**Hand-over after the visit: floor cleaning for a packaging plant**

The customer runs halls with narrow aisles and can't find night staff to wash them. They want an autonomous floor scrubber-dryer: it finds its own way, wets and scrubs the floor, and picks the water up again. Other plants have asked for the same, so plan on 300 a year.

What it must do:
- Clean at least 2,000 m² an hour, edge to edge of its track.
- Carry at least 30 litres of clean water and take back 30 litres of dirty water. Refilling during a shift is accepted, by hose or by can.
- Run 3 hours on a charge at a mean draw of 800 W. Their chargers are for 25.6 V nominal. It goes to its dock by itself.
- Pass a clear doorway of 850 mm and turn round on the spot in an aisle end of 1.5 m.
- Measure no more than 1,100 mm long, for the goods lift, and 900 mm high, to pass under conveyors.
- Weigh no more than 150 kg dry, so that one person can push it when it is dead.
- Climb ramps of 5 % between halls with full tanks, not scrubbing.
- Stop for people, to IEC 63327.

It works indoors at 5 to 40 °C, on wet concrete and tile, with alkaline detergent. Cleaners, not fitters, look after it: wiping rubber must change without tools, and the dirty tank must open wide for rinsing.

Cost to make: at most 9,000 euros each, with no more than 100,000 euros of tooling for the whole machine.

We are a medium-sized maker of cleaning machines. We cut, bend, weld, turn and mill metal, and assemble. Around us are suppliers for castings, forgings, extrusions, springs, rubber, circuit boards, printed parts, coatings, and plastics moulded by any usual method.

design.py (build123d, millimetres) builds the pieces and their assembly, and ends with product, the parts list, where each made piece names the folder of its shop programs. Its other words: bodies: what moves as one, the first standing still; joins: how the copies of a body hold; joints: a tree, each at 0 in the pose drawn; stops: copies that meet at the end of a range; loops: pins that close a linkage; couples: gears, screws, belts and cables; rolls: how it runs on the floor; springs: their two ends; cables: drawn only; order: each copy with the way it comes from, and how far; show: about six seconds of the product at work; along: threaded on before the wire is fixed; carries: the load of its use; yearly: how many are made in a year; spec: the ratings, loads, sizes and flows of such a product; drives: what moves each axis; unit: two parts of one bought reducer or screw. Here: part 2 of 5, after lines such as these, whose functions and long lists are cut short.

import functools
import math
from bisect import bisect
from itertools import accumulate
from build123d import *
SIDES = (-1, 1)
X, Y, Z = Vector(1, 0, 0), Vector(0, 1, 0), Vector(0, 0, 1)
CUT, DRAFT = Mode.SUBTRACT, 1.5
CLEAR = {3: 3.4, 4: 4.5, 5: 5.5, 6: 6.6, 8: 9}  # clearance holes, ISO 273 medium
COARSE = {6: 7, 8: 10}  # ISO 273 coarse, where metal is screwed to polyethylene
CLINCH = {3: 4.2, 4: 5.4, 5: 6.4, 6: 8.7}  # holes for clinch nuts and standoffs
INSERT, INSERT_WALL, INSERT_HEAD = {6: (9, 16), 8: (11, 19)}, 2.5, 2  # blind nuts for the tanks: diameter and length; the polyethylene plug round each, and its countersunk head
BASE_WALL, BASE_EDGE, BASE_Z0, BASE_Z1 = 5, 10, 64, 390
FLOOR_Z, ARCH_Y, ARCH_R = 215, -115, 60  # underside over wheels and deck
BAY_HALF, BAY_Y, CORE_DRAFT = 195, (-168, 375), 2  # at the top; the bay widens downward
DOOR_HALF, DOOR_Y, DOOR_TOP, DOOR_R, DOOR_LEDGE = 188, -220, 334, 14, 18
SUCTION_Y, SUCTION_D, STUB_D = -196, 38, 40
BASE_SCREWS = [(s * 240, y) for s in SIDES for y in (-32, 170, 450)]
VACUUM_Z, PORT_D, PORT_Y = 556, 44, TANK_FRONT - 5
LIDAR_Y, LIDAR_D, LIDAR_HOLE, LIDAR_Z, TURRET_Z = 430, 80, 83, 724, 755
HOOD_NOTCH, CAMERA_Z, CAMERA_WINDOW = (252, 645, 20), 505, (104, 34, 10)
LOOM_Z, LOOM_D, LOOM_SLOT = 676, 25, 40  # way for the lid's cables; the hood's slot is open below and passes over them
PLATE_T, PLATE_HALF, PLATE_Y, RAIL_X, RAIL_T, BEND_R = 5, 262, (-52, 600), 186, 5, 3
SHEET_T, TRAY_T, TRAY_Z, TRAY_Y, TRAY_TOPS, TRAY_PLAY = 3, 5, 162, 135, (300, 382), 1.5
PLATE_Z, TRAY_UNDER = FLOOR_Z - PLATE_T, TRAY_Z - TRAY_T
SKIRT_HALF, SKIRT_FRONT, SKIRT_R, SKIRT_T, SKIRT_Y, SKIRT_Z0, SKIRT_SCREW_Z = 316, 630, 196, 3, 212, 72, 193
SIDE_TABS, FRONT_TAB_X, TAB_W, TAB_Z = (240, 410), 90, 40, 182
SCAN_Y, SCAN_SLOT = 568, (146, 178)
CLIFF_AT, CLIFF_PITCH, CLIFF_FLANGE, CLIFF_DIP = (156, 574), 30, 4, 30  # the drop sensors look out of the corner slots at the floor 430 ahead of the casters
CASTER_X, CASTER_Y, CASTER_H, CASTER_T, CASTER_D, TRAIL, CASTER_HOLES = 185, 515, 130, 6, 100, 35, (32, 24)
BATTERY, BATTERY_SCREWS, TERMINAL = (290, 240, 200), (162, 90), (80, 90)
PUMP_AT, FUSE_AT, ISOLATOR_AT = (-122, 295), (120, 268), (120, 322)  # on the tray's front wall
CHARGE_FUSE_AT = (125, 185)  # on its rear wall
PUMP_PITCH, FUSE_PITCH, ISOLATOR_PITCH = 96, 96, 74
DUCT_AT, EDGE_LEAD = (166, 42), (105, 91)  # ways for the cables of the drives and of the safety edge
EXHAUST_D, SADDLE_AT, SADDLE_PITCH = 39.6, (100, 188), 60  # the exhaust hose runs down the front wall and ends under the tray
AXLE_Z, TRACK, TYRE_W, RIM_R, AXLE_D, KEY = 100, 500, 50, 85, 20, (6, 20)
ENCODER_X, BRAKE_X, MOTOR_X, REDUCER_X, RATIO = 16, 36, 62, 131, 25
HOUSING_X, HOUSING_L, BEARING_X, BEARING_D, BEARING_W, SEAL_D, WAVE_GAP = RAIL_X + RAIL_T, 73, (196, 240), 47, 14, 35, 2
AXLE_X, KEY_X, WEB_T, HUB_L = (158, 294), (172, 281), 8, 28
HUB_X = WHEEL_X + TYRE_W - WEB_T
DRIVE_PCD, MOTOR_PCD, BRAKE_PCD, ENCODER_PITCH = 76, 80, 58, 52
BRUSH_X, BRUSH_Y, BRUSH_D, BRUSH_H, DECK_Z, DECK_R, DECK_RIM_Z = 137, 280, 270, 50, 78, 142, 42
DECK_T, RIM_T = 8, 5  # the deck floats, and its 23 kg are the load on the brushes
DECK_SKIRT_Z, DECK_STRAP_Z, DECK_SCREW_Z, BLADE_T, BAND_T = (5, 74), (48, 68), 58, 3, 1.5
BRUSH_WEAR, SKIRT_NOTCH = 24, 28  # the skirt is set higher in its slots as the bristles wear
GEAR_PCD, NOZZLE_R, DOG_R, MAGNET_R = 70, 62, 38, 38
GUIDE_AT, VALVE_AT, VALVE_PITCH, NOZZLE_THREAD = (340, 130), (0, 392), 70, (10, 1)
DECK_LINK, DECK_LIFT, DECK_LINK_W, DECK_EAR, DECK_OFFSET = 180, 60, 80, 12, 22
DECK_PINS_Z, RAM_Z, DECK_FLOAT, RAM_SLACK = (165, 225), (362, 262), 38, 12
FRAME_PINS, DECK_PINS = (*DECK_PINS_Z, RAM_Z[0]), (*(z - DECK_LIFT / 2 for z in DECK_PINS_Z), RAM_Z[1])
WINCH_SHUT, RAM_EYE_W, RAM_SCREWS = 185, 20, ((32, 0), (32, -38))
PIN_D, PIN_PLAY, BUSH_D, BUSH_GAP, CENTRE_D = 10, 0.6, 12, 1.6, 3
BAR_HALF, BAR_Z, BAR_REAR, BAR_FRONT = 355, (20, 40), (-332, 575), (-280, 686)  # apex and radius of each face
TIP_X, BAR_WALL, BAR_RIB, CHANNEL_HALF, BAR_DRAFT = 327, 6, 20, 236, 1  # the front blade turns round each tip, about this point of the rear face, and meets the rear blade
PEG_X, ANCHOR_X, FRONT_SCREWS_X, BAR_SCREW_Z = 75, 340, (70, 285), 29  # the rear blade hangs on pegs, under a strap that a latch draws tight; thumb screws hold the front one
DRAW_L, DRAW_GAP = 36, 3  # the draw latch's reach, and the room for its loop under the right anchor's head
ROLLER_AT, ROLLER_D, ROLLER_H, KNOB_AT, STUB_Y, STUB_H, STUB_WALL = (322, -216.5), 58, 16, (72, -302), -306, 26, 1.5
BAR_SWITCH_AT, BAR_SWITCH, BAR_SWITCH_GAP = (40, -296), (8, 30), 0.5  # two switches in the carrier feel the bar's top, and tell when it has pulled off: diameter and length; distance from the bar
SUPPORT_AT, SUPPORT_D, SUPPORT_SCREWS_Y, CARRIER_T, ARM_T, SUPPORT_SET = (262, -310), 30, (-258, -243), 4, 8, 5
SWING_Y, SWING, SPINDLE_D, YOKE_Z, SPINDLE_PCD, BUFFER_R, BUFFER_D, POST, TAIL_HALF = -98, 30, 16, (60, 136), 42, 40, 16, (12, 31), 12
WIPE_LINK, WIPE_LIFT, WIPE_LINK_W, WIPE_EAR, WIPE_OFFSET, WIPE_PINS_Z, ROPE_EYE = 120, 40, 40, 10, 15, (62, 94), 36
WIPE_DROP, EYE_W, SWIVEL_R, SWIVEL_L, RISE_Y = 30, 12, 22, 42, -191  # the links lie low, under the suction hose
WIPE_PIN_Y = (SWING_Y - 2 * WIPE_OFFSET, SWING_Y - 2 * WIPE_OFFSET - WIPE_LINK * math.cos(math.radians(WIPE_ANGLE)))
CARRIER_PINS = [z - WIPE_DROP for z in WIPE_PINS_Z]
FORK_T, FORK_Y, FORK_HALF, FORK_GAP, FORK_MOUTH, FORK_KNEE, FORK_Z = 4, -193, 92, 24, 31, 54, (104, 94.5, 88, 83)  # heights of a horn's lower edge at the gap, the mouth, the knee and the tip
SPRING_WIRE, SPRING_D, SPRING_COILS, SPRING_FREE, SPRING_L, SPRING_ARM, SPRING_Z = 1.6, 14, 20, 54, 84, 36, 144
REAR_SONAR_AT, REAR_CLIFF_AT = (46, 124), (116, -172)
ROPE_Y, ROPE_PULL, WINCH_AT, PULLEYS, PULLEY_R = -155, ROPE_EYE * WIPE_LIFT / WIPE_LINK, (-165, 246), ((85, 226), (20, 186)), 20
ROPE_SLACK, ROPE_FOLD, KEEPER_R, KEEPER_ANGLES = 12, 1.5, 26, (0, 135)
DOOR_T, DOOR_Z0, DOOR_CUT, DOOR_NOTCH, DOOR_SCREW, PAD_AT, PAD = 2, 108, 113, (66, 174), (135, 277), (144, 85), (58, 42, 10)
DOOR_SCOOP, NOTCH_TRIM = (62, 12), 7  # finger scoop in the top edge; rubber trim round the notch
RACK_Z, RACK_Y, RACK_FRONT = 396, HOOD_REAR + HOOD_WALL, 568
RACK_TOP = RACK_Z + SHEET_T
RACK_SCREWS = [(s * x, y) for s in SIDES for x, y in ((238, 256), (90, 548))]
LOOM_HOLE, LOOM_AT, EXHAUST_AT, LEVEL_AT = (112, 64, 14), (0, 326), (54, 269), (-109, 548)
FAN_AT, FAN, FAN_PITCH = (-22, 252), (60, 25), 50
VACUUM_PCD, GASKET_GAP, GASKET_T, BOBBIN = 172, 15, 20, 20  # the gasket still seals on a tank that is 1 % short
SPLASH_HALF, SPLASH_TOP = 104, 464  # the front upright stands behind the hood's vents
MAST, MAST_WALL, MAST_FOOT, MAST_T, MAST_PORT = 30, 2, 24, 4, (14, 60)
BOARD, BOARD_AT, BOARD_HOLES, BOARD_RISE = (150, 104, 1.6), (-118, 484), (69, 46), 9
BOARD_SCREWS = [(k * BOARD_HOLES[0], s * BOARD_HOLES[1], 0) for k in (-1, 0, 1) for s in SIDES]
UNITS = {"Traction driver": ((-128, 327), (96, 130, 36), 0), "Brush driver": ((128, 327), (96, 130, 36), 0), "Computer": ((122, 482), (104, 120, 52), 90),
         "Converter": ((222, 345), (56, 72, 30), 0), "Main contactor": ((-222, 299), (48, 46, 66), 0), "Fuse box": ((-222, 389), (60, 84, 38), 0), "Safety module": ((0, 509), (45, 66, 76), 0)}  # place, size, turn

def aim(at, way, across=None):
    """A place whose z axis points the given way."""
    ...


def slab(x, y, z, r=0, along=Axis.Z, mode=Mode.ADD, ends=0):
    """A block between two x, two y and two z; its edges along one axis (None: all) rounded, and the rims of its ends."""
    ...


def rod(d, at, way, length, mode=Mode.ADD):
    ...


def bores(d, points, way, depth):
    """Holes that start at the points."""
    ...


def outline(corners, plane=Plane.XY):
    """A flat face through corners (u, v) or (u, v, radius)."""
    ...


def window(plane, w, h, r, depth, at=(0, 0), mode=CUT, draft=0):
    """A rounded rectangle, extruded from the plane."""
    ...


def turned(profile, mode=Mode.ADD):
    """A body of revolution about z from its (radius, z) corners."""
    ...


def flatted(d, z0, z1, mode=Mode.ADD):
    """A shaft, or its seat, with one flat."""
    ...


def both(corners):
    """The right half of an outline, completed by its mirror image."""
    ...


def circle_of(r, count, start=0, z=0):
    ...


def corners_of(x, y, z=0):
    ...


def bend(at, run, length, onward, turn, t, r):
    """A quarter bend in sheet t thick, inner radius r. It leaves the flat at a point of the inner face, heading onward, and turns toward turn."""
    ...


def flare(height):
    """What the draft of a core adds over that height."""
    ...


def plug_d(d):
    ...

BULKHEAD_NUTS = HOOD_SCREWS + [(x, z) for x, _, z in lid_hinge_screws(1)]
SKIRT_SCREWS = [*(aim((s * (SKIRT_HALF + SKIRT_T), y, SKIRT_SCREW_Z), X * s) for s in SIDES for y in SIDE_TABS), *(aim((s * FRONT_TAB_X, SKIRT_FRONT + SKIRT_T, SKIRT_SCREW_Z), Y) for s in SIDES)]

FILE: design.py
SCAN_SCREWS = [(s * 38, SCAN_Y, PLATE_Z) for s in SIDES]
CLIFF_SCREWS = [(s * CLIFF_AT[0] + k * CLIFF_PITCH / 2, CLIFF_AT[1], PLATE_Z) for s in SIDES for k in SIDES]


def through(d, places, depth):
    """Holes that go in against the z axes of the places."""
    add([at * Solid.make_cylinder(d / 2, depth + 2, Plane((0, 0, -depth))) for at in places], mode=CUT)


def make_top_plate():
    side, front, half, inner = SKIRT_HALF - 2 * PLATE_T, SKIRT_FRONT - 2 * PLATE_T, TAB_W / 2, RAIL_X + TRAY_PLAY
    tabs = [c for y in SIDE_TABS for c in ((PLATE_HALF, y - half, 6), (side, y - half), (side, y + half), (PLATE_HALF, y + half, 6))]
    with BuildPart() as plate:
        extrude(outline(both([(0, BAY_Y[1] - 4), (inner, BAY_Y[1] - 4, 40), (inner, PLATE_Y[0]), (PLATE_HALF, PLATE_Y[0], 12), *tabs, (PLATE_HALF, 500, 30), (175, PLATE_Y[1], 30),
                              (FRONT_TAB_X + half, PLATE_Y[1], 6), (FRONT_TAB_X + half, front), (FRONT_TAB_X - half, front), (FRONT_TAB_X - half, PLATE_Y[1], 6)]), Plane.XY.offset(PLATE_Z)), PLATE_T, dir=Z)
        for s in SIDES:
            window(Plane.XY.offset(PLATE_Z), 130, 110, 20, PLATE_T, at=(s * 85, 465))
            for y in SIDE_TABS:
                bend((s * side, y - half, PLATE_Z), Y, TAB_W, X * s, -Z, PLATE_T, PLATE_T)
                slab((s * SKIRT_HALF, s * (SKIRT_HALF - PLATE_T)), (y - half, y + half), (TAB_Z, PLATE_Z - PLATE_T))
            bend((s * FRONT_TAB_X - half, front, PLATE_Z), X, TAB_W, Y, -Z, PLATE_T, PLATE_T)
            slab((s * FRONT_TAB_X - half, s * FRONT_TAB_X + half), (SKIRT_FRONT - PLATE_T, SKIRT_FRONT), (TAB_Z, PLATE_Z - PLATE_T))
        bores(COARSE[8], [(*p, PLATE_Z) for p in BASE_SCREWS], Z, PLATE_T)
        bores(4, SCAN_SCREWS + CLIFF_SCREWS, Z, PLATE_T)
        through(5, SKIRT_SCREWS, SKIRT_T + PLATE_T)
    return plate.part


def make_rail():
    seat = CASTER_H + CASTER_T
    with BuildPart() as rail:
        extrude(outline([(ARCH_Y, PLATE_Z, 8), (ARCH_Y, 148, 8), (-88, 148, 15), (-52, 46, 25), (52, 46, 25), (90, 150, 15), (125, 150, 10), (135, 158, 10), (448, 158, 10), (CASTER_Y - 45, seat),
                         (CASTER_Y + 45, seat), (CASTER_Y + 45, PLATE_Z)], Plane.YZ), RAIL_T, dir=X)
        rod(BEARING_D + 0.2, (0, 0, AXLE_Z), X, RAIL_T, CUT)
        bores(CLEAR[6], [(0, y, AXLE_Z + z) for y, z, _ in circle_of(DRIVE_PCD / 2, 4, 45)], X, RAIL_T)
    return rail.part


CASTER_SCREWS = [(s * CASTER_X + x, CASTER_Y + y, CASTER_H) for s in SIDES for x, y, _ in corners_of(*CASTER_HOLES)]


def make_caster_plate():
    x, y = CASTER_X + CASTER_HOLES[0] + 14, 40
    with BuildPart() as plate:
        extrude(outline(both([(120, CASTER_Y - 18, 20), (138, CASTER_Y - y, 10), (x, CASTER_Y - y, 10), (x, CASTER_Y + y, 10), (138, CASTER_Y + y, 10), (120, CASTER_Y + 14, 20)]), Plane.XY.offset(CASTER_H)), CASTER_T, dir=Z)
        bores(6, CASTER_SCREWS, Z, CASTER_T)
    return plate.part


def wall_pair(at, pitch, way=1):
    return [(at[0] + s * pitch / 2, way * TRAY_Y, at[1]) for s in SIDES]


WALL_SCREWS = [p for at, pitch in ((PUMP_AT, PUMP_PITCH), (FUSE_AT, FUSE_PITCH), (ISOLATOR_AT, ISOLATOR_PITCH)) for p in wall_pair(at, pitch)]
CHARGE_SCREWS = wall_pair(CHARGE_FUSE_AT, FUSE_PITCH, -1)
SADDLE_SCREWS = wall_pair(SADDLE_AT, SADDLE_PITCH)
SPRING_ANCHOR = Vector(0, SWING_Y + SPRING_ARM + SPRING_L + 2.5, TRAY_UNDER)
SPINDLE_SCREWS = [(x, SWING_Y + y, TRAY_Z) for x, y, _ in circle_of(SPINDLE_PCD / 2, 4, 45)]
BUFFER_ANGLE = math.radians(SWING) + math.asin((TAIL_HALF + BUFFER_D / 2) / BUFFER_R)
BUFFERS = [(s * BUFFER_R * math.sin(BUFFER_ANGLE), SWING_Y + BUFFER_R * math.cos(BUFFER_ANGLE), TRAY_Z) for s in SIDES]
WINCH_SCREWS = [(WINCH_AT[0] + x, TRAY_T - TRAY_Y, WINCH_AT[1] + z) for x, z in RAM_SCREWS]
PULLEY_SEATS, PULLEY_THREAD = [Vector(x, -TRAY_Y, z) for x, z in PULLEYS], 10
KEEPERS = [seat + X.rotate(Axis.Y, -angle) * KEEPER_R for seat, angle in zip(PULLEY_SEATS, KEEPER_ANGLES)]  # they keep the slack rope in its grooves
DOOR_POSTS = [Vector(s * DOOR_SCREW[0], -TRAY_Y, DOOR_SCREW[1]) for s in SIDES]


def make_tray():
    flat, inner, low = TRAY_Y - 2 * TRAY_T, TRAY_Y - TRAY_T, TRAY_Z + TRAY_T
    with BuildPart() as tray:
        slab((-RAIL_X, RAIL_X), (-flat, flat), (TRAY_UNDER, TRAY_Z))
        for way, top in zip(SIDES, TRAY_TOPS):
            bend((-RAIL_X, way * flat, TRAY_Z), X, 2 * RAIL_X, Y * way, Z, TRAY_T, TRAY_T)
            shoulder = [(RAIL_X, 345, 10), (70, 345, 10), (58, top, 10)] if way > 0 else [(RAIL_X, top, 15)]
            extrude(outline(both([(RAIL_X, low), *shoulder]), Plane.XZ.offset(-way * inner)), TRAY_T, dir=Y * way)
        for s in SIDES:
            window(Plane.XY.offset(TRAY_UNDER), 68, 56, 20, TRAY_T, at=(s * (DUCT_AT[0] + 16), DUCT_AT[1]))  # way for the drives' cables
        bores(CLINCH[6], corners_of(*BATTERY_SCREWS, TRAY_Z), -Z, TRAY_T)
        bores(CLEAR[6], SPINDLE_SCREWS, -Z, TRAY_T)
        bores(POST[0] + 0.2, BUFFERS, -Z, TRAY_T)
        bores(5, WALL_SCREWS + SADDLE_SCREWS, -Y, TRAY_T)
        bores(5, [SPRING_ANCHOR], Z, TRAY_T)
        bores(CLEAR[5], WINCH_SCREWS, -Y, TRAY_T)
        for d, points in ((5, CHARGE_SCREWS + KEEPERS), (PULLEY_THREAD, PULLEY_SEATS), (CLEAR[6], DOOR_POSTS)):
            bores(d, points, Y, TRAY_T)
    return tray.part


def make_stop_post():
    """It ends the squeegee's swing; a rubber sleeve takes the knock."""
    with BuildPart() as post:
        rod(POST[0], (0, 0, 0), Z, POST[1])
    return post.part


REAR_SONARS = [aim((s * REAR_SONAR_AT[0], FORK_Y - FORK_T, REAR_SONAR_AT[1]), -Y, X) for s in SIDES]
REAR_CLIFFS = [aim((s * REAR_CLIFF_AT[0], REAR_CLIFF_AT[1], TRAY_UNDER - FORK_T), -Z, X) for s in SIDES]


def make_centring_fork():
    """Two horns beside the suction hose. Their lower edges are ramps that keep a swung squeegee down, clear of the base, and lead it to the middle; they also carry the rear sensors."""
    root, under, arm, (x, y) = FORK_Y + FORK_T, TRAY_UNDER - FORK_T, 32, REAR_CLIFF_AT
    with BuildPart() as fork:
        extrude(outline(both([(FORK_GAP, ROPE_Y + 9, 6), (FORK_GAP, root), (FORK_HALF, root), (FORK_HALF, root + 3), (x + 16, root + 3, 8), (x + 16, y + 16, 8), (FORK_HALF - 4, y + 16, 6), (FORK_HALF - 4, SWING_Y - 4, 6),
                              (arm, SWING_Y - 4, 6), (arm, SWING_Y - arm, 12)]), Plane.XY.offset(under)), FORK_T, dir=Z)
        for s in SIDES:
            bend((s * FORK_GAP, root, under), X * s, FORK_HALF - FORK_GAP, -Y, -Z, FORK_T, FORK_T)
            horn = [(FORK_GAP, under - FORK_T), (FORK_GAP, FORK_Z[0], 5), (FORK_MOUTH, FORK_Z[1], 10), (FORK_KNEE, FORK_Z[2], 30), (FORK_HALF, FORK_Z[3], 3), (FORK_HALF, under - FORK_T)]
            extrude(outline([(s * c[0], *c[1:]) for c in horn], Plane.XZ.offset(-FORK_Y)), FORK_T, dir=-Y)
        through(18.2, REAR_SONARS + REAR_CLIFFS, FORK_T)
    return fork.part


def cheek_half(link_w):
    """Half the outer width of the bracket in which a link swings."""
    return link_w / 2 + 2 * SHEET_T + BUSH_GAP


def channel(link_w, pin_y, z0, z1, pins, hang=0):
    """A bracket with its web on y = 0 and two cheeks that carry pins; they may hang below the web."""
    half, root, tip = cheek_half(link_w), SHEET_T + BEND_R, pin_y + 13
    slab((root - half, half - root), (0, SHEET_T), (z0, z1))
    for s in SIDES:
        bend((s * (half - root), SHEET_T, z0), Z, z1 - z0, X * s, Y, SHEET_T, BEND_R)
        ear = [(root + 1, z0), (root + 1, z0 - hang, 5)] if hang else []
        extrude(outline([(root, z0), *ear, (tip, z0 - hang, 5), (tip, z1, 10), (root, z1)], Plane.YZ.offset(s * half)), SHEET_T, dir=X * -s)
    bores(PIN_D, [(-half, pin_y, z) for z in pins], X, 2 * half)


def make_frame_tower():
    with BuildPart() as tower:
        channel(DECK_LINK_W, DECK_OFFSET, DECK_PINS_Z[0] - 14, RAM_Z[0] + 14, FRAME_PINS)
    return tower.part


def make_front_skirt():
    with BuildPart() as skirt:
        for grow, mode in ((SKIRT_T, Mode.ADD), (0, CUT)):
            extrude(outline(both([(SKIRT_HALF + grow, SKIRT_Y), (SKIRT_HALF + grow, SKIRT_FRONT + grow, SKIRT_R + grow)]), Plane.XY.offset(SKIRT_Z0)), PLATE_Z - SKIRT_Z0, dir=Z, mode=mode)
        extrude(outline([(SKIRT_Y - 1, 160), (SKIRT_Y + 70, SKIRT_Z0 + 28, 30), (385, SKIRT_Z0 + 28, 20), (420, SKIRT_Z0), (420, 0), (SKIRT_Y - 1, 0)], Plane.YZ), 400, both=True, mode=CUT)
        window(Plane.XZ.offset(-SKIRT_FRONT - 5), 220, SCAN_SLOT[1] - SCAN_SLOT[0], 8, 10, at=(0, sum(SCAN_SLOT) / 2))  # the low lidar looks out between two guard teeth
        for s in SIDES:
            with Locations(Pos(s * (SKIRT_HALF - SKIRT_R), SKIRT_FRONT - SKIRT_R, SCAN_SLOT[0]) * Rot(0, 0, 90 - s * 30 - 24)):
                Cylinder(SKIRT_R + 5, SCAN_SLOT[1] - SCAN_SLOT[0], 48, align=None, mode=CUT)
        through(CLEAR[6], SKIRT_SCREWS, SKIRT_T + 1)
        rod(8, (EDGE_LEAD[0], SKIRT_FRONT, EDGE_LEAD[1]), Y, SKIRT_T, CUT)
    return skirt.part


def make_rear_panel():
    half, top = DOOR_HALF - 2, DOOR_TOP - 2
    with BuildPart() as panel:
        extrude(outline(both([(DOOR_NOTCH[0], DOOR_NOTCH[1], 10), (DOOR_NOTCH[0], DOOR_Z0, 5), (DOOR_CUT, DOOR_Z0, 3), (DOOR_CUT, BASE_Z0 - 1, 3), (half + flare(top - BASE_Z0), BASE_Z0 - 1, 3), (half, top, 12)]), Plane.XZ.offset(-DOOR_Y)), DOOR_T, dir=-Y)
        scoop_d = DOOR_SCOOP[0] ** 2 / DOOR_SCOOP[1] + DOOR_SCOOP[1]
        rod(scoop_d, (0, DOOR_Y, top - DOOR_SCOOP[1] + scoop_d / 2), -Y, DOOR_T, CUT)
        bores(CLEAR[6], [(s * DOOR_SCREW[0], DOOR_Y, DOOR_SCREW[1]) for s in SIDES], -Y, DOOR_T)
        bores(CLEAR[4], PAD_SCREWS, -Y, DOOR_T)
        bores(8, [(s * PAD_AT[0], DOOR_Y, PAD_AT[1]) for s in SIDES], -Y, DOOR_T)
    return panel.part


PAD_SCREWS = [(s * PAD_AT[0] + k * 20, DOOR_Y, PAD_AT[1]) for s in SIDES for k in SIDES]


# ---------------------------------------------------------------- wheel drives; z is the axle, pointing outward

SEAT_L, SEAT_D = BEARING_X[1] + BEARING_W - HOUSING_X, BEARING_D + 0.01  # H7; the outer rings slide in, and a wave washer on the reducer's pilot holds them to the shoulder
HOUSING_OUTSIDE = [(46, 0), (46, 7.5), (45.5, 8), (30, 8), (30, HOUSING_L - 1), (29, HOUSING_L)]
HOUSING_INSIDE = [(SEAL_D / 2 + 0.5, HOUSING_L), (SEAL_D / 2, HOUSING_L - 0.5), (SEAL_D / 2, SEAT_L), (SEAT_D / 2, SEAT_L), (SEAT_D / 2, 0.8), (SEAT_D / 2 + 0.8, 0)]


def make_bearing_housing():
    with BuildPart() as housing:
        turned(HOUSING_OUTSIDE + HOUSING_INSIDE)
        bores(CLEAR[6], circle_of(DRIVE_PCD / 2, 4, 45), Z, 8)
    return housing.part


SLIP_R, SEAT_R, COLLAR_R = AXLE_D / 2 - 0.015, AXLE_D / 2 + 0.005, 12.5
AXLE_OUTSIDE = [(r, x - AXLE_X[0]) for r, x in ((SLIP_R - 1, AXLE_X[0]), (SLIP_R, AXLE_X[0] + 1), (SLIP_R, BEARING_X[0] - 1), (SEAT_R, BEARING_X[0] - 0.5), (SEAT_R, BEARING_X[0] + BEARING_W), (COLLAR_R, BEARING_X[0] + BEARING_W),
                                                 (COLLAR_R, BEARING_X[1]), (SEAT_R, BEARING_X[1]), (SEAT_R, BEARING_X[1] + BEARING_W - 0.5), (SLIP_R, BEARING_X[1] + BEARING_W), (SLIP_R, AXLE_X[1] - 1), (SLIP_R - 1, AXLE_X[1]))]
AXLE_L, KEY_SEAT, KEY_TOP, AXLE_THREAD = AXLE_X[1] - AXLE_X[0], 6.5, 12.8, 22


def make_axle():
    with BuildPart() as axle:
        turned([(0, 0), *AXLE_OUTSIDE, (4, AXLE_L), (4, AXLE_L - AXLE_THREAD), (3.4, AXLE_L - AXLE_THREAD), (3.4, AXLE_L - AXLE_THREAD - 4), (0, AXLE_L - AXLE_THREAD - 6)])
        for x in KEY_X:
            window(Plane.YZ.offset(KEY_SEAT), KEY[0], KEY[1], 3, 6, at=(0, x - AXLE_X[0]))  # DIN 6885 keyways
    return axle.part


SLEEVE_L = HUB_X - BEARING_X[1] - BEARING_W
SLEEVE_OUTSIDE = [(COLLAR_R - 0.6, 0), (COLLAR_R, 1), (COLLAR_R, SLEEVE_L - 0.5), (COLLAR_R - 0.5, SLEEVE_L)]
SLEEVE_INSIDE = [(AXLE_D / 2 + 0.52, SLEEVE_L), (AXLE_D / 2 + 0.02, SLEEVE_L - 0.5), (AXLE_D / 2 + 0.02, 0)]


def make_seal_sleeve():
    with BuildPart() as sleeve:
        turned(SLEEVE_OUTSIDE + SLEEVE_INSIDE)
    return sleeve.part


def keyway(z0, z1):
    slab((0, KEY_TOP), (-KEY[0] / 2, KEY[0] / 2), (z0, z1), mode=CUT)


def wheel_centre():
    """Dished, with six ribs."""
    web, end = TYRE_W - WEB_T, TYRE_W - WEB_T + HUB_L
    with BuildPart() as wheel:
        turned([(RIM_R, 0, 1), (RIM_R, TYRE_W, 1), (21, TYRE_W, 4), (20, end, 2), (AXLE_D / 2, end), (AXLE_D / 2, web), (RIM_R - 6, web, 5), (RIM_R - 4, 0, 1)])
        for at in PolarLocations(0, 6, 30):
            extrude(at * outline([(18, TYRE_W - 1), (RIM_R - 6, TYRE_W - 1), (18, end - 5)], Plane.XZ), 2.5, both=True)
        keyway(0, end)
    return wheel.part


def wheel_tread():
    with BuildPart() as tyre:
        turned([(RIM_R, 1), (AXLE_Z, 1, 5), (AXLE_Z, TYRE_W - 1, 5), (RIM_R, TYRE_W - 1)])
        for z, start in ((0, 0), (TYRE_W, 10)):  # staggered sipes from each shoulder
            with Locations((0, 0, z)), PolarLocations(AXLE_Z, 18, start):
                Box(7, 4, TYRE_W - 6, mode=CUT)
    return tyre.part


# ---------------------------------------------------------------- links, deck and squeegee

def link(length, width, ear):
    """A channel between two bushed pins on the x axis and at y = length."""
    gap, half = ear + 12, width / 2
    with BuildPart() as part:
        slab((BEND_R - half, half - BEND_R), (gap, length - gap), (-ear - BEND_R - SHEET_T, -ear - BEND_R))
        for s in SIDES:
            bend((s * (half - BEND_R), gap, -ear - BEND_R), Y, length - 2 * gap, X * s, Z, SHEET_T, BEND_R)
            window(Plane.YZ.offset(min(s * half, s * (half + SHEET_T))), length + 2 * ear, 2 * ear, ear, SHEET_T, at=(length / 2, 0), mode=Mode.ADD)
        bores(BUSH_D, [(-width, y, 0) for y in (0, length)], X, 2 * width)
        if length == WIPE_LINK:
            rod(4, (0, ROPE_EYE, 0), -Z, 30, CUT)  # the lift rope's nipple bears under it
        else:
            window(Plane.XY.offset(-30), width - 44, length - 2 * gap - 40, 15, 30, at=(0, length / 2))
    return part.part


def make_deck_link():
    return link(DECK_LINK, DECK_LINK_W, DECK_EAR)


def make_squeegee_link():
    return link(WIPE_LINK, WIPE_LINK_W, WIPE_EAR)


def pin_outside(link_w):
    """From the head's top to the tip; z = 0 is the face of the head. The groove is for a DIN 6799 clip of 8."""
    grip, r = 2 * cheek_half(link_w) + PIN_PLAY, PIN_D / 2 - 0.025
    return [(7.5, -3), (8, -2.5), (8, 0), (r, 0), (r, grip), (4, grip), (4, grip + 1.1), (r, grip + 1.1), (r, grip + 2.7), (r - 0.8, grip + 3.5)]


def make_pin(link_w):
    profile = pin_outside(link_w)
    with BuildPart() as pin:
        turned([(0, profile[0][1]), *profile, (CENTRE_D / 2, profile[-1][1]), (0, profile[-1][1] - CENTRE_D / 2)])
    return pin.part


def make_long_pin():
    return make_pin(DECK_LINK_W)


def make_short_pin():
    return make_pin(WIPE_LINK_W)


DECK_TOP = DECK_Z + DECK_T
BRUSHES = [Pos(s * BRUSH_X, BRUSH_Y) for s in SIDES]
GUIDES = [Vector(s * GUIDE_AT[0], GUIDE_AT[1], DECK_Z) for s in SIDES]
NOZZLES = [(s * BRUSH_X, BRUSH_Y + NOZZLE_R, DECK_TOP) for s in SIDES]
VALVE_SCREWS = [(VALVE_AT[0] + s * VALVE_PITCH / 2, VALVE_AT[1], DECK_TOP) for s in SIDES]
GEAR_SCREWS = [(s * BRUSH_X + x, BRUSH_Y + y, DECK_Z) for s in SIDES for x, y, _ in circle_of(GEAR_PCD / 2, 4, 45)]


def make_deck_plate():
    with BuildPart() as plate:
        with BuildSketch(Plane.XY.offset(DECK_Z)) as plan:
            with Locations((0, BRUSH_Y)):
                SlotCenterToCenter(2 * BRUSH_X, 2 * DECK_R)
            for s in SIDES:  # arms of the guide rollers
                with Locations((s * GUIDE_AT[0], GUIDE_AT[1])):
                    arm = Vector(s * (BRUSH_X - GUIDE_AT[0]), BRUSH_Y - GUIDE_AT[1])
                    SlotCenterPoint(arm / 4, (0, 0), 36)
            fillet([v for v in plan.vertices() if 230 < abs(v.X) < 285 and v.Y < BRUSH_Y], 20)
        extrude(amount=DECK_T)
        bores(40.4, [(s * BRUSH_X, BRUSH_Y, DECK_Z) for s in SIDES], Z, DECK_T)
        bores(CLEAR[6], GEAR_SCREWS, Z, DECK_T)
        bores(6, GUIDES, Z, DECK_T)
        bores(NOZZLE_THREAD[0], NOZZLES, -Z, DECK_T)
        bores(5, VALVE_SCREWS, -Z, DECK_T)
    return plate.part


def band_screws(r):
    """Round the right-hand half of the deck, about its brush."""
    return [*(aim((-BRUSH_X + 30, s * r, DECK_SCREW_Z), Y * s) for s in SIDES), *(aim((x, y, DECK_SCREW_Z), (x, y, 0)) for x, y, _ in (circle_of(r, 1, a)[0] for a in (-65, 0, 65)))]


def band(r, t, z, hole):
    """Half of a strip that runs round the deck."""
    with BuildPart() as strip:
        with BuildSketch(Plane.XY.offset(z[0])):
            with Locations((-BRUSH_X, 0)):
                SlotCenterToCenter(2 * BRUSH_X, 2 * (r + t))
                SlotCenterToCenter(2 * BRUSH_X, 2 * r, mode=CUT)
            with Locations((0.25 - BRUSH_X, 0)):
                Rectangle(400, 400, align=(Align.MIN, Align.CENTER), mode=Mode.INTERSECT)
        extrude(amount=z[1] - z[0])
        through(hole, band_screws(r + t), t + 1)
    return strip.part


def make_deck_rim():
    return band(DECK_R - RIM_T, RIM_T, (DECK_RIM_Z, DECK_Z), 5)


def make_deck_skirt():
    """Slotted for its screws, and notched where the arm of a guide roller passes, on either side of the deck."""
    arm = math.degrees(math.atan2(BRUSH_Y - GUIDE_AT[1], GUIDE_AT[0] - BRUSH_X))
    with BuildPart() as skirt:
        add(band(DECK_R, BLADE_T, DECK_SKIRT_Z, CLEAR[4]))
        for at in band_screws(DECK_R - 1):
            window(Plane(origin=at.position, x_dir=Z, z_dir=Plane(at).z_dir), BRUSH_WEAR + CLEAR[5], CLEAR[5], CLEAR[5], BLADE_T + 2, at=(-BRUSH_WEAR / 2, 0))
        with Locations((0, 0, DECK_Z - BRUSH_WEAR)), PolarLocations(0, 2, -arm - SKIRT_NOTCH / 2, 4 * arm):
            Cylinder(DECK_R + 10, BRUSH_WEAR, SKIRT_NOTCH, align=None, mode=CUT)
    return skirt.part


def make_deck_strap():
    return band(DECK_R + BLADE_T, BAND_T, DECK_STRAP_Z, CLEAR[5])


def make_deck_tower():
    with BuildPart() as tower:
        channel(DECK_LINK_W, DECK_OFFSET, DECK_TOP, RAM_Z[1] + 14, DECK_PINS[:2])
        half = cheek_half(DECK_LINK_W)  # the actuator's pin runs free in a slot once the brushes stand on the floor
        window(Plane.YZ.offset(-half), PIN_D + 0.4, DECK_FLOAT + PIN_D, PIN_D, 2 * half, at=(DECK_OFFSET, RAM_Z[1] - DECK_FLOAT / 2))
        window(Plane.XZ.offset(-SHEET_T), 54, 110, 15, SHEET_T, at=(0, 170))
    return tower.part


BRUSH_HUB_OUTSIDE = [(49, 0), (50, 1), (50, 9), (49, 10), (22, 10), (20, 12), (20, 23), (19, 24)]
BRUSH_HUB_INSIDE = [(AXLE_D / 2 + 0.8, 24), (AXLE_D / 2, 23.2), (AXLE_D / 2, 0)]
DOGS, MAGNETS, MAGNET = circle_of(DOG_R, 3, 60), circle_of(MAGNET_R, 3), (15, 5)


def make_brush_hub():
    with BuildPart() as hub:
        turned(BRUSH_HUB_OUTSIDE + BRUSH_HUB_INSIDE)
        keyway(0, 24)
        bores(8, DOGS, Z, 10)
        bores(MAGNET[0] + 0.1, MAGNETS, Z, MAGNET[1])
    return hub.part


SPINDLE_L = TRAY_UNDER - YOKE_Z[0] + BUSH_GAP
SPINDLE_OUTSIDE = [(27.5, 0), (28, 0.5), (28, 7.5), (27.5, 8), (12, 8), (12, TRAY_UNDER - YOKE_Z[1] - BUSH_GAP), (SPINDLE_D / 2 - 0.025, TRAY_UNDER - YOKE_Z[1] - BUSH_GAP),
                   (SPINDLE_D / 2 - 0.025, SPINDLE_L - 1), (SPINDLE_D / 2 - 1, SPINDLE_L)]


def make_spindle():
    """It hangs from the tray; z points down."""
    with BuildPart() as spindle:
        turned([(0, 0), *SPINDLE_OUTSIDE, (4, SPINDLE_L), (4, SPINDLE_L - 18), (3.4, SPINDLE_L - 18), (3.4, SPINDLE_L - 22), (0, SPINDLE_L - 24)])
        bores(6, circle_of(SPINDLE_PCD / 2, 4, 45), Z, 8)
    return spindle.part


def make_yoke():
    """Cheeks for the links on one side of the web; on the other, two flanges on the spindle. The upper one's tail meets the buffers, and the spring hooks into it."""
    root, half = SHEET_T + BEND_R, 15
    with BuildPart() as yoke:
        channel(WIPE_LINK_W, WIPE_OFFSET, YOKE_Z[0] + root + 1, WIPE_PINS_Z[1] + 13, WIPE_PINS_Z, 16)
        slab((-half, half), (0, SHEET_T), (YOKE_Z[0] + root, YOKE_Z[1] - root))
        for z, way in zip(YOKE_Z, SIDES):
            bend((-half, 0, z - way * root), X, 2 * half, Z * way, -Y, SHEET_T, BEND_R)
            tail = [(half, -WIPE_OFFSET - 10), (TAIL_HALF, -WIPE_OFFSET - 18), (TAIL_HALF, -WIPE_OFFSET - 42, 5)] if way > 0 else [(half, -WIPE_OFFSET - 16, 10)]
            extrude(outline(both([(half, -BEND_R), *tail]), Plane.XY.offset(z)), SHEET_T, dir=Z * -way)
        rod(SPINDLE_D + 2, (0, -WIPE_OFFSET, YOKE_Z[0]), Z, YOKE_Z[1] - YOKE_Z[0], CUT)
        rod(4, (0, -WIPE_OFFSET - SPRING_ARM, YOKE_Z[1]), -Z, SHEET_T, CUT)
    return yoke.part


CARRIER_TOP = BAR_Z[1] + CARRIER_T
BAR_SWITCHES = [(s * BAR_SWITCH_AT[0], BAR_SWITCH_AT[1], CARRIER_TOP) for s in SIDES]


def make_carrier_bracket():
    with BuildPart() as bracket:
        channel(WIPE_LINK_W, WIPE_OFFSET, CARRIER_PINS[0] - 11, CARRIER_PINS[1] + 11, CARRIER_PINS)
    return bracket.part


def make_carrier():
    """Its slots are open to the rear, so that a snagged squeegee pulls off."""
    x, y, nose = *KNOB_AT, WIPE_PIN_Y[1] - WIPE_OFFSET
    with BuildPart() as carrier:
        extrude(outline(both([(x - 4.5, -330, 2), (x - 4.5, y + 4.5, 4.4), (x + 4.5, y + 4.5, 4.4), (x + 4.5, -326, 2), (150, -308, 8), (150, -268, 12), (40, nose, 30)]), Plane.XY.offset(BAR_Z[1])), CARRIER_T, dir=Z)
        rod(SUCTION_D - 4, (0, STUB_Y, BAR_Z[1]), Z, CARRIER_T, CUT)
        bores(BAR_SWITCH[0], BAR_SWITCHES, -Z, CARRIER_T)
    return carrier.part


def make_hose_stub():
    with BuildPart() as stub:
        turned([(STUB_D / 2 - STUB_WALL, 0), (STUB_D / 2, 0), (STUB_D / 2, STUB_H), (STUB_D / 2 - STUB_WALL, STUB_H)])
    return stub.part


def face_screws(face, grow, xs, way):
    """Places on one of the bar's curved faces, grown by blade and strap; way 1 is the rear face."""
    apex, r = face
    spokes = [Vector(s * x, -math.sqrt(r * r - x * x), 0) / r for s in SIDES for x in xs]
    return [aim(Vector(0, apex + r, BAR_SCREW_Z) + u * (r + way * grow), u * way) for u in spokes]


SUPPORT_SCREWS = [(s * SUPPORT_AT[0], y, BAR_Z[1]) for s in SIDES for y in SUPPORT_SCREWS_Y]
ROLLERS, KNOBS = ([(s * x, y, BAR_Z[1]) for s in SIDES] for x, y in (ROLLER_AT, KNOB_AT))
BAR_THREAD, PEG, KEYHOLE = 9, (5, 12), 10
BAR_SCREWS, PEGS = face_screws(BAR_REAR, 0, [ANCHOR_X], 1) + face_screws(BAR_FRONT, 0, FRONT_SCREWS_X, -1), face_screws(BAR_REAR, 0, [PEG_X], 1)


def front_line(grow):
    """The bar's front face with its two round tips, grown by blade and strap: three arcs from left to right."""
    (apex, rear_r), hub = BAR_REAR, Vector(0, sum(BAR_FRONT))
    spoke = Vector(TIP_X, -math.sqrt(rear_r ** 2 - TIP_X ** 2))
    tip = Vector(0, apex + rear_r) + spoke
    inward, r = (hub - tip).normalized(), (hub - tip).length - BAR_FRONT[1]
    turn = inward.get_angle(Z.cross(spoke)) - math.degrees(math.asin(r / rear_r / 2))
    right = [tip + inward.rotate(Axis.Z, -turn * k) * (r + grow) for k in (0, 0.5, 1)]
    left = [Vector(-p.X, p.Y) for p in right[::-1]]
    return [Edge.make_three_point_arc(*points) for points in (left, (left[-1], (0, BAR_FRONT[0] + grow), right[0]), right)]


def bar_casting(stock=0):
    """A channel that opens downward, with a rib under each knob and solid ends; stock is what is faced off its top."""
    front, (z0, z1) = front_line(0), BAR_Z
    rear = Edge.make_three_point_arc(front[-1] @ 1, (0, BAR_REAR[0]), front[0] @ 0)
    with BuildPart() as bar:
        top = Pos(0, 0, z1 + stock) * Face(Wire([*front, rear]))
        extrude(top if top.normal_at().Z < 0 else -top, z1 - z0 + stock, taper=BAR_DRAFT)
        with BuildSketch(Plane.XY.offset(z0)) as channels:
            for (apex, r), way, mode in ((BAR_REAR, -1, Mode.ADD), (BAR_FRONT, 1, CUT)):
                with Locations((0, apex + r)):
                    Circle(r + way * BAR_WALL, mode=mode)
            with Locations((0, BAR_REAR[0])):
                Rectangle(2 * CHANNEL_HALF, 400, mode=Mode.INTERSECT)
                with GridLocations(2 * KNOB_AT[0], 0, 2, 1):
                    Rectangle(BAR_RIB, 400, mode=CUT)
            fillet(channels.vertices(), 8)
        extrude(amount=z1 - z0 - BAR_WALL, taper=2 * BAR_DRAFT, mode=CUT)
        fillet(bar.edges().filter_by_position(Axis.Z, z1 - BAR_WALL - 0.1, z1 - BAR_WALL + 0.1), 3)
    return bar.part


def make_squeegee_bar():
    with BuildPart() as bar:
        add(bar_casting())
        rod(SUCTION_D - 4, (0, STUB_Y, BAR_Z[0]), Z, 30, CUT)
        for d, points in ((8, KNOBS), (6, ROLLERS), (5, SUPPORT_SCREWS)):
            bores(d, points, -Z, BAR_Z[1] - BAR_Z[0])
        through(5, BAR_SCREWS, BAR_THREAD + 1)
        through(4.2, BAR_SCREWS, BAR_THREAD + 4)
        through(PEG[0], PEGS, PEG[1] + 1)
    return bar.part


def rear_strip(grow, t, z0):
    """A strip rolled to the bar's rear face."""
    apex, r = BAR_REAR
    span = math.degrees(math.asin(BAR_HALF / r))
    section = outline([(r + grow, z0), (r + grow + t, z0), (r + grow + t, BAR_Z[1]), (r + grow, BAR_Z[1])], Plane.XZ)
    revolve(section.moved(Pos(0, apex + r) * Rot(0, 0, -90 - span)), Axis((0, apex + r, 0), Z), 2 * span)


def make_rear_blade():
    """Its end holes slip over the anchors' heads."""
    with BuildPart() as blade:
        rear_strip(0, BLADE_T, 0)
        for d, x in ((CLEAR[5], PEG_X), (KEYHOLE, ANCHOR_X)):
            through(d, face_screws(BAR_REAR, BLADE_T, [x], 1), BLADE_T + 1)
    return blade.part


def make_rear_strap():
    """A keyhole at each end goes over an anchor's head; the latch draws the strap to the right."""
    with BuildPart() as strip:
        rear_strip(BLADE_T, BAND_T, BAR_Z[0] - 3)
        for at, spare in zip(face_screws(BAR_REAR, BLADE_T - 1, [ANCHOR_X], 1), (0, 4)):
            plane = Plane(origin=at.position, x_dir=Z.cross(Plane(at).z_dir), z_dir=Plane(at).z_dir)
            window(plane, KEYHOLE + spare + CLEAR[5], CLEAR[5], CLEAR[5], 4, at=((KEYHOLE - spare) / 2, 0))
            rod(KEYHOLE, plane.origin + plane.x_dir * KEYHOLE, plane.z_dir, 4, CUT)
    return strip.part


def front_strip(grow, t, z0):
    inner, outer = front_line(grow), front_line(grow + t)
    ends = [Edge.make_line(inner[k] @ -k, outer[k] @ -k) for k in (0, -1)]
    extrude(Pos(0, 0, z0) * Face(Wire([*inner, *outer, *ends])), BAR_Z[1] - z0, dir=Z)
    through(CLEAR[5], face_screws(BAR_FRONT, grow + t, FRONT_SCREWS_X, -1), t + 1)


def make_front_blade():
    """Ten notches let the water in."""
    (apex, r), span = BAR_FRONT, 50
    with BuildPart() as blade:
        front_strip(0, BLADE_T, 0)
        with Locations((0, apex + r, 0)), PolarLocations(r, 10, -90 - span / 2, span, endpoint=True):
            Box(10, 6, 16, mode=CUT)
    return blade.part


def make_front_strap():
    with BuildPart() as strip:
        front_strip(BLADE_T, BAND_T, BAR_Z[0])
    return strip.part


def make_support_arm():
    """About the stem of the support wheel, which is screwed up or down to set the fold of the blades, and locked by a knob."""
    with BuildPart() as arm:
        reach = SUPPORT_SCREWS_Y[1] - SUPPORT_AT[1]
        window(Plane.XY, 24, reach + 22, 8, ARM_T, at=(0, reach / 2 - 1), mode=Mode.ADD)
        rod(8, (0, 0, 0), Z, ARM_T, CUT)
        bores(CLEAR[5], [(0, y - SUPPORT_AT[1], 0) for y in SUPPORT_SCREWS_Y], Z, ARM_T)
    return arm.part


ROLLER_L, PULLEY_L, ROLLER_PIN, PULLEY_PIN = ROLLER_H - 0.4, 19.6, 8, 12
PULLEY_HUB_D, PULLEY_SPACER = 20, 5  # each pulley's screw stands on a spacer, which spreads the rope's moment over the tray's wall
ROLLER_OUTSIDE = [(ROLLER_D / 2, 0, 5), (ROLLER_D / 2, ROLLER_L, 5)]
GROOVE_Z = -ROPE_Y - TRAY_Y - PULLEY_SPACER - 0.2
PULLEY_OUTSIDE = [(PULLEY_HUB_D / 2 - 0.5, 0), (PULLEY_HUB_D / 2, 0.5), (PULLEY_HUB_D / 2, GROOVE_Z - 4.8), (PULLEY_R + 2, GROOVE_Z - 4.8), (PULLEY_R + 2.5, GROOVE_Z - 4.3), (PULLEY_R + 2.5, GROOVE_Z - 1.5), (PULLEY_R - 1.5, GROOVE_Z - 1.5),
                  (PULLEY_R - 1.5, GROOVE_Z + 1.5), (PULLEY_R + 2.5, GROOVE_Z + 1.5), (PULLEY_R + 2.5, PULLEY_L - 0.5), (PULLEY_R + 2, PULLEY_L)]
IDLER_BORE, PULLEY_BORE = ROLLER_PIN + 0.1, PULLEY_PIN + 0.1


def make_roller():
    with BuildPart() as roller:
        turned([(IDLER_BORE / 2, 0), *ROLLER_OUTSIDE, (IDLER_BORE / 2, ROLLER_L)])
    return roller.part


def make_pulley():
    with BuildPart() as pulley:
        turned([(PULLEY_BORE / 2, 0), *PULLEY_OUTSIDE, (PULLEY_BORE / 2, PULLEY_L)])
    return pulley.part

# ---------------------------------------------------------------- electronics rack

def unit_place(name):
    at, _, turn = UNITS[name]
    return Pos(*at, RACK_TOP) * Rot(0, 0, turn)


def unit_screws(name):
    return [unit_place(name) * Pos(0, s * (UNITS[name][1][1] / 2 + 6)) for s in SIDES]


BOARD_POSTS = [(BOARD_AT[0] + x, BOARD_AT[1] + y, RACK_Z) for x, y, _ in BOARD_SCREWS]
FAN_SCREWS = [Vector(FAN_AT[0] + x, FAN_AT[1] + y, RACK_TOP) for x, y, _ in corners_of(FAN_PITCH / 2, FAN_PITCH / 2)]
RACK_NUTS = [at.position for name in UNITS for at in unit_screws(name)] + FAN_SCREWS
MAST_SCREWS = [(x, LIDAR_Y + y, RACK_TOP) for x, y, _ in corners_of(MAST_FOOT, MAST_FOOT)]
BOBBINS = [(x, RACK_Y, VACUUM_Z + z) for x, z, _ in circle_of(VACUUM_PCD / 2, 3, 30)]
CAMERA_SCREWS = [(s * 22.5, RACK_FRONT - SHEET_T, CAMERA_Z) for s in SIDES]


def make_rack():
    root, wall, nose = SHEET_T + BEND_R, 160, SPLASH_HALF
    y0, y1, low = RACK_Y + root, RACK_FRONT - root, RACK_TOP + BEND_R
    with BuildPart() as rack:
        extrude(outline(both([(wall, y0), (wall, y0 + 16, 5), (262, y0 + 16, 15), (262, 440, 30), (200, y1 - 16, 30), (120, y1, 10), (nose, y1)]), Plane.XY.offset(RACK_Z)), SHEET_T, dir=Z)
        bend((-wall, y0, RACK_TOP), X, 2 * wall, -Y, Z, SHEET_T, BEND_R)
        extrude(outline(both([(wall, low), (wall, 636, 20), (76, 696, 20)]), Plane.XZ.offset(-RACK_Y)), SHEET_T, dir=Y)
        bend((-nose, y1, RACK_TOP), X, 2 * nose, Y, Z, SHEET_T, BEND_R)
        extrude(outline(both([(nose, low), (nose, SPLASH_TOP, 8), (40, SPLASH_TOP, 8), (40, CAMERA_Z + 14, 8)]), Plane.XZ.offset(-RACK_FRONT)), SHEET_T, dir=-Y)
        for s in SIDES:  # reliefs beside the front upright
            slab((s * nose, s * (nose + 4)), (y1 - 6, y1 + 1), (RACK_Z, RACK_TOP), mode=CUT)
        window(Plane.XY.offset(RACK_Z), *LOOM_HOLE, SHEET_T, at=LOOM_AT)
        rod(40, (*EXHAUST_AT, RACK_Z), Z, SHEET_T, CUT)
        bores(COARSE[6], [(*p, RACK_Z) for p in RACK_SCREWS], Z, SHEET_T)
        for k in range(-2, 3):  # the fan's grille
            window(Plane.XY.offset(RACK_Z), 7.5, 54 - 5 * k * k, 4, SHEET_T, at=(FAN_AT[0] + 11 * k, FAN_AT[1]))
        bores(CLINCH[4], RACK_NUTS, -Z, SHEET_T)
        bores(CLINCH[3], BOARD_POSTS, Z, SHEET_T)
        bores(CLINCH[5], MAST_SCREWS, -Z, SHEET_T)
        for d, points in ((PORT_D, [(0, VACUUM_Z)]), (LOOM_D + 0.4, [(0, LOOM_Z)]), (CLINCH[6], BULKHEAD_NUTS), (18, [LEVEL_AT]), (CLEAR[5], [(x, z) for x, _, z in BOBBINS])):
            bores(d, [(x, RACK_Y, z) for x, z in points], Y, SHEET_T)
        bores(CLEAR[3], CAMERA_SCREWS, Y, SHEET_T)
    return rack.part


MAST_L = LIDAR_Z - RACK_TOP - 2 * MAST_T


def make_mast():
    with BuildPart() as mast:
        window(Plane.XY, MAST, MAST, 2 * MAST_WALL, MAST_L, mode=Mode.ADD)
        window(Plane.XY, MAST - 2 * MAST_WALL, MAST - 2 * MAST_WALL, MAST_WALL, MAST_L)
        rod(MAST_PORT[0], (0, 0, MAST_PORT[1]), X, MAST, CUT)  # the lidar's cable runs up inside
    return mast.part


def make_mast_plate():
    """The same at the foot and under the lidar."""
    with BuildPart() as plate:
        window(Plane.XY, 2 * MAST_FOOT + 16, 2 * MAST_FOOT + 16, 12, MAST_T, mode=Mode.ADD)
        rod(16, (0, 0, 0), Z, MAST_T, CUT)
        bores(CLEAR[5], corners_of(MAST_FOOT, MAST_FOOT), Z, MAST_T)
    return plate.part


def make_io_board():
    with BuildPart() as board:
        window(Plane.XY, *BOARD[:2], 3, BOARD[2], mode=Mode.ADD)
        bores(3.2, BOARD_SCREWS, Z, BOARD[2])
    return board.part


# ---------------------------------------------------------------- standard parts

def hexagon(across, z0, z1, mode=Mode.ADD):
    extrude(outline([p[:2] for p in circle_of(across / math.sqrt(3), 6)], Plane.XY.offset(z0)), z1 - z0, dir=Z, mode=mode)


def solid_of(profile):
    with BuildPart() as part:
        turned(profile)
    return part.part


def tube(outer, inner, z0, z1):
    return solid_of([(inner / 2, z0), (outer / 2, z0), (outer / 2, z1), (inner / 2, z1)])


def dowel(d, length):
    return solid_of([(0, 0), (d / 2 - 0.5, 0), (d / 2, 0.5), (d / 2, length - 0.5), (d / 2 - 0.5, length), (0, length)])


@functools.cache
def screw(kind, d, length):
    """The head's bearing face is z = 0; the shank points down."""
    r, key = d / 2, {3: 2, 4: 2.5, 5: 3, 6: 4, 8: 5}.get(d, 2)
    if kind == "cap":
        head, top, key = {3: 5.5, 4: 7, 5: 8.5, 6: 10, 8: 13}[d] / 2, d, {3: 2.5, 4: 3, 5: 4, 6: 5, 8: 6}[d]
        crown = [(r, 0), (head, 0), (head, 0.9 * d), (head - 0.1 * d, d)]
    elif kind == "countersunk":
        top, crown = 0, [(r, -0.62 * d), (1.12 * d, 0)]
    else:
        head, top = ({4: 7.6, 5: 9.5, 6: 10.5, 8: 14}[d] / 2, 0.55 * d) if kind == "button" else (2.78, 2.4)
        crown = [(r, 0), (head, 0), (head, 0.2 * top), (0.78 * head, 0.72 * top), (0.45 * head, top)]
    with BuildPart() as part:
        turned([(0, -length), (r - 0.1 * d, -length), (r, 0.1 * d - length), *crown, (0, top)])
        hexagon(key, top - 0.4 * d, top, CUT)
    return part.part


SHOULDER_SCREW = {8: (6, 11, 13, 5.5, 4), 12: (10, 16, 18, 9, 6)}  # ISO 7379: thread, its length, the head's diameter and height, key


def shoulder_screw(d, length):
    size, tail, head, top, key = SHOULDER_SCREW[d]
    r, tip = size / 2, -length - tail
    with BuildPart() as part:
        turned([(0, tip), (0.8 * r, tip), (r, tip + 0.2 * r), (r, -length), (d / 2 - 0.015, -length), (d / 2 - 0.015, 0), (head / 2, 0), (head / 2, top - 0.5), (head / 2 - 0.5, top), (0, top)])
        hexagon(key, top - r, top, CUT)
    return part.part


def clinch_nut(d):
    shank, (body, high) = CLINCH[d], {4: (7.9, 2), 5: (8.7, 2), 6: (11, 4)}[d]
    return solid_of([(d / 2, -0.9), (shank / 2, -0.9), (shank / 2, 0), (body / 2, 0), (body / 2, high), (d / 2, high)])


def blind_nut(d, hole, length, plain=0):
    """Knurled and closed. An insert's anchor groove, and the bulge that setting raises on a rivet nut's plain sleeve, are left out"""
    sleeve = [(d / 2, -plain), (d / 2 + 0.3, -plain), (d / 2 + 0.3, 0)] if plain else [(d / 2, 0)]
    return solid_of([*sleeve, (hole / 2, 0), (hole / 2, -length), (0, -length), (0, 1.5 - length), (d / 2, 1.5 - length)])


def insert_plug(d):
    """The closed body of a spin-weld insert, which is sold with the nut in it."""
    (nut, length), r = INSERT[d], plug_d(d) / 2
    return solid_of([(nut / 2, 0), (r + INSERT_HEAD, 0), (r, -INSERT_HEAD), (r, -length - INSERT_WALL, 2), (0, -length - INSERT_WALL), (0, -length), (nut / 2, -length)])


def wave_washer():
    """Three waves, 2.2 high when free; it stands a little into the pilot that it presses on."""
    t, rise = 0.5, WAVE_GAP - 0.3
    rims = [Edge.make_spline([(x, y, -t - rise * math.sin(k * math.pi / 8) ** 2) for k, (x, y, _) in enumerate(circle_of(r, 24))], periodic=True, parameters=list(range(25))) for r in (20, 23.2)]
    with BuildPart() as washer:
        add(Solid.extrude(Face.make_surface_from_curves(*rims), Z * t))
    return washer.part


def pitch_link():
    """Two eye bolts DIN 444, of right and left hand, in a locked sleeve; a turn of it pitches the squeegee by 5 degrees."""
    with BuildPart() as part:
        rod(10, (0, 0, 0), Z, WIPE_LINK)
        for z in (0, WIPE_LINK):
            rod(2 * WIPE_EAR, (-EYE_W / 2, 0, z), X, EYE_W)
        hexagon(14, 44, 84)
        for z in (39, 84):
            hexagon(16, z, z + 5)
        bores(PIN_D, [(-EYE_W, 0, z) for z in (0, WIPE_LINK)], X, 2 * EYE_W)
    return part.part


def make_centring_spring():
    with BuildPart() as spring:
        turned([(SPRING_D / 2 - SPRING_WIRE, 0), (SPRING_D / 2, 0), (SPRING_D / 2, SPRING_L), (SPRING_D / 2 - SPRING_WIRE, SPRING_L)])
    return spring.part


def e_clip():
    with BuildPart() as clip:
        turned([(4, 0), (8, 0), (8, 1), (4, 1)])
        extrude(outline([(0, -3.3), (2.3, -3.3), (9, -4.2), (9, 4.2), (2.3, 3.3), (0, 3.3)]), 1, dir=Z, mode=CUT)
    return clip.part


def bush(bore):
    return solid_of([(bore / 2 + 0.02, -SHEET_T), (bore / 2 + 1, -SHEET_T), (bore / 2 + 1, 0), (bore / 2 + 4, 0), (bore / 2 + 4, 1), (bore / 2 + 0.02, 1)])


def parallel_key():
    with BuildPart() as key:
        window(Plane.YZ.offset(KEY_SEAT), KEY[0], KEY[1], 3, KEY[0], mode=Mode.ADD)
    return key.part


def door_post():
    length = -DOOR_Y - TRAY_Y
    with BuildPart() as post:
        hexagon(10, 0, length)
        bores(6, [(0, 0, 0), (0, 0, length - 14)], Z, 14)
    return post.part


def thumb_screw():
    with BuildPart() as part:
        turned([(0, -12), (2, -12), (2.5, -11.5), (2.5, 0), (9.5, 0), (10, 0.5), (10, 3.5), (9.5, 4), (0, 4)])
        with PolarLocations(10.3, 24):
            Cylinder(0.8, 8, mode=CUT)
    return part.part


def draw_latch():
    """Shut, with its lever past centre; the loop reaches along x."""
    with BuildPart() as latch:
        window(Plane.XY, 20, 14, 2, 3, mode=Mode.ADD)
        extrude(outline([(8, 2), (8, 7, 2), (-12, 6, 8), (-28, 6.5), (-28, 5), (-12, 2)], Plane.XZ), 6, both=True)
        window(Plane.XY, DRAW_L + 5, 10, 5, 1.5, at=((DRAW_L + 5) / 2, 0), mode=Mode.ADD)
        window(Plane.XY, 24, 5.4, 3, 1.5, at=(DRAW_L + 2.7 - 12, 0))
    return latch.part


def wing_knob():
    with BuildPart() as knob:
        turned([(0, 0), (9, 0), (8, 11), (0, 11)])
        extrude(outline(both([(8, 1), (18, 8, 2), (18, 16, 3), (10, 16, 2), (6.5, 9)]), Plane.XZ), 2.5, both=True)
        rod(8, (0, 0, 0), Z, 16, CUT)
    return knob.part


# ---------------------------------------------------------------- bought units

REDUCER_L, MOTOR_L, BRAKE_L, ENCODER_L = RAIL_X - REDUCER_X, REDUCER_X - MOTOR_X, MOTOR_X - BRAKE_X, BRAKE_X - ENCODER_X
MOTOR_SCREWS, BRAKE_SCREWS, ENCODER_SCREWS = circle_of(MOTOR_PCD / 2, 4), circle_of(BRAKE_PCD / 2, 3), circle_of(ENCODER_PITCH / 2, 2, 90)


def reducer_case():
    pilot = BEARING_X[0] - WAVE_GAP - REDUCER_X
    with BuildPart() as case:
        turned([(20, 0), (45, 0), (45, 10), (43, 11), (43, 38), (45, 39), (45, REDUCER_L), (SEAT_D / 2 - 0.02, REDUCER_L), (SEAT_D / 2 - 0.02, pilot), (19, pilot), (19, pilot - 3), (16.05, pilot - 3), (16.05, 30.1), (19.05, 30.1), (19.05, 21.9), (16.05, 21.9), (16.05, 3), (20, 3)])
        bores(6, circle_of(DRIVE_PCD / 2, 4, 45, REDUCER_L), -Z, 14)
        bores(5, MOTOR_SCREWS, Z, 10)
    return case.part


def reducer_output():
    with BuildPart() as hub:
        turned([(0, 22), (19, 22), (19, 30), (16, 30), (16, 61), (AXLE_D / 2, 61), (AXLE_D / 2, 26), (0, 26)])
        keyway(26, 61)
    return hub.part


def reducer_input():
    with BuildPart() as sun:
        rod(32, (0, 0, 4), Z, 17.8)
        flatted(10, 4, 21, CUT)
    return sun.part
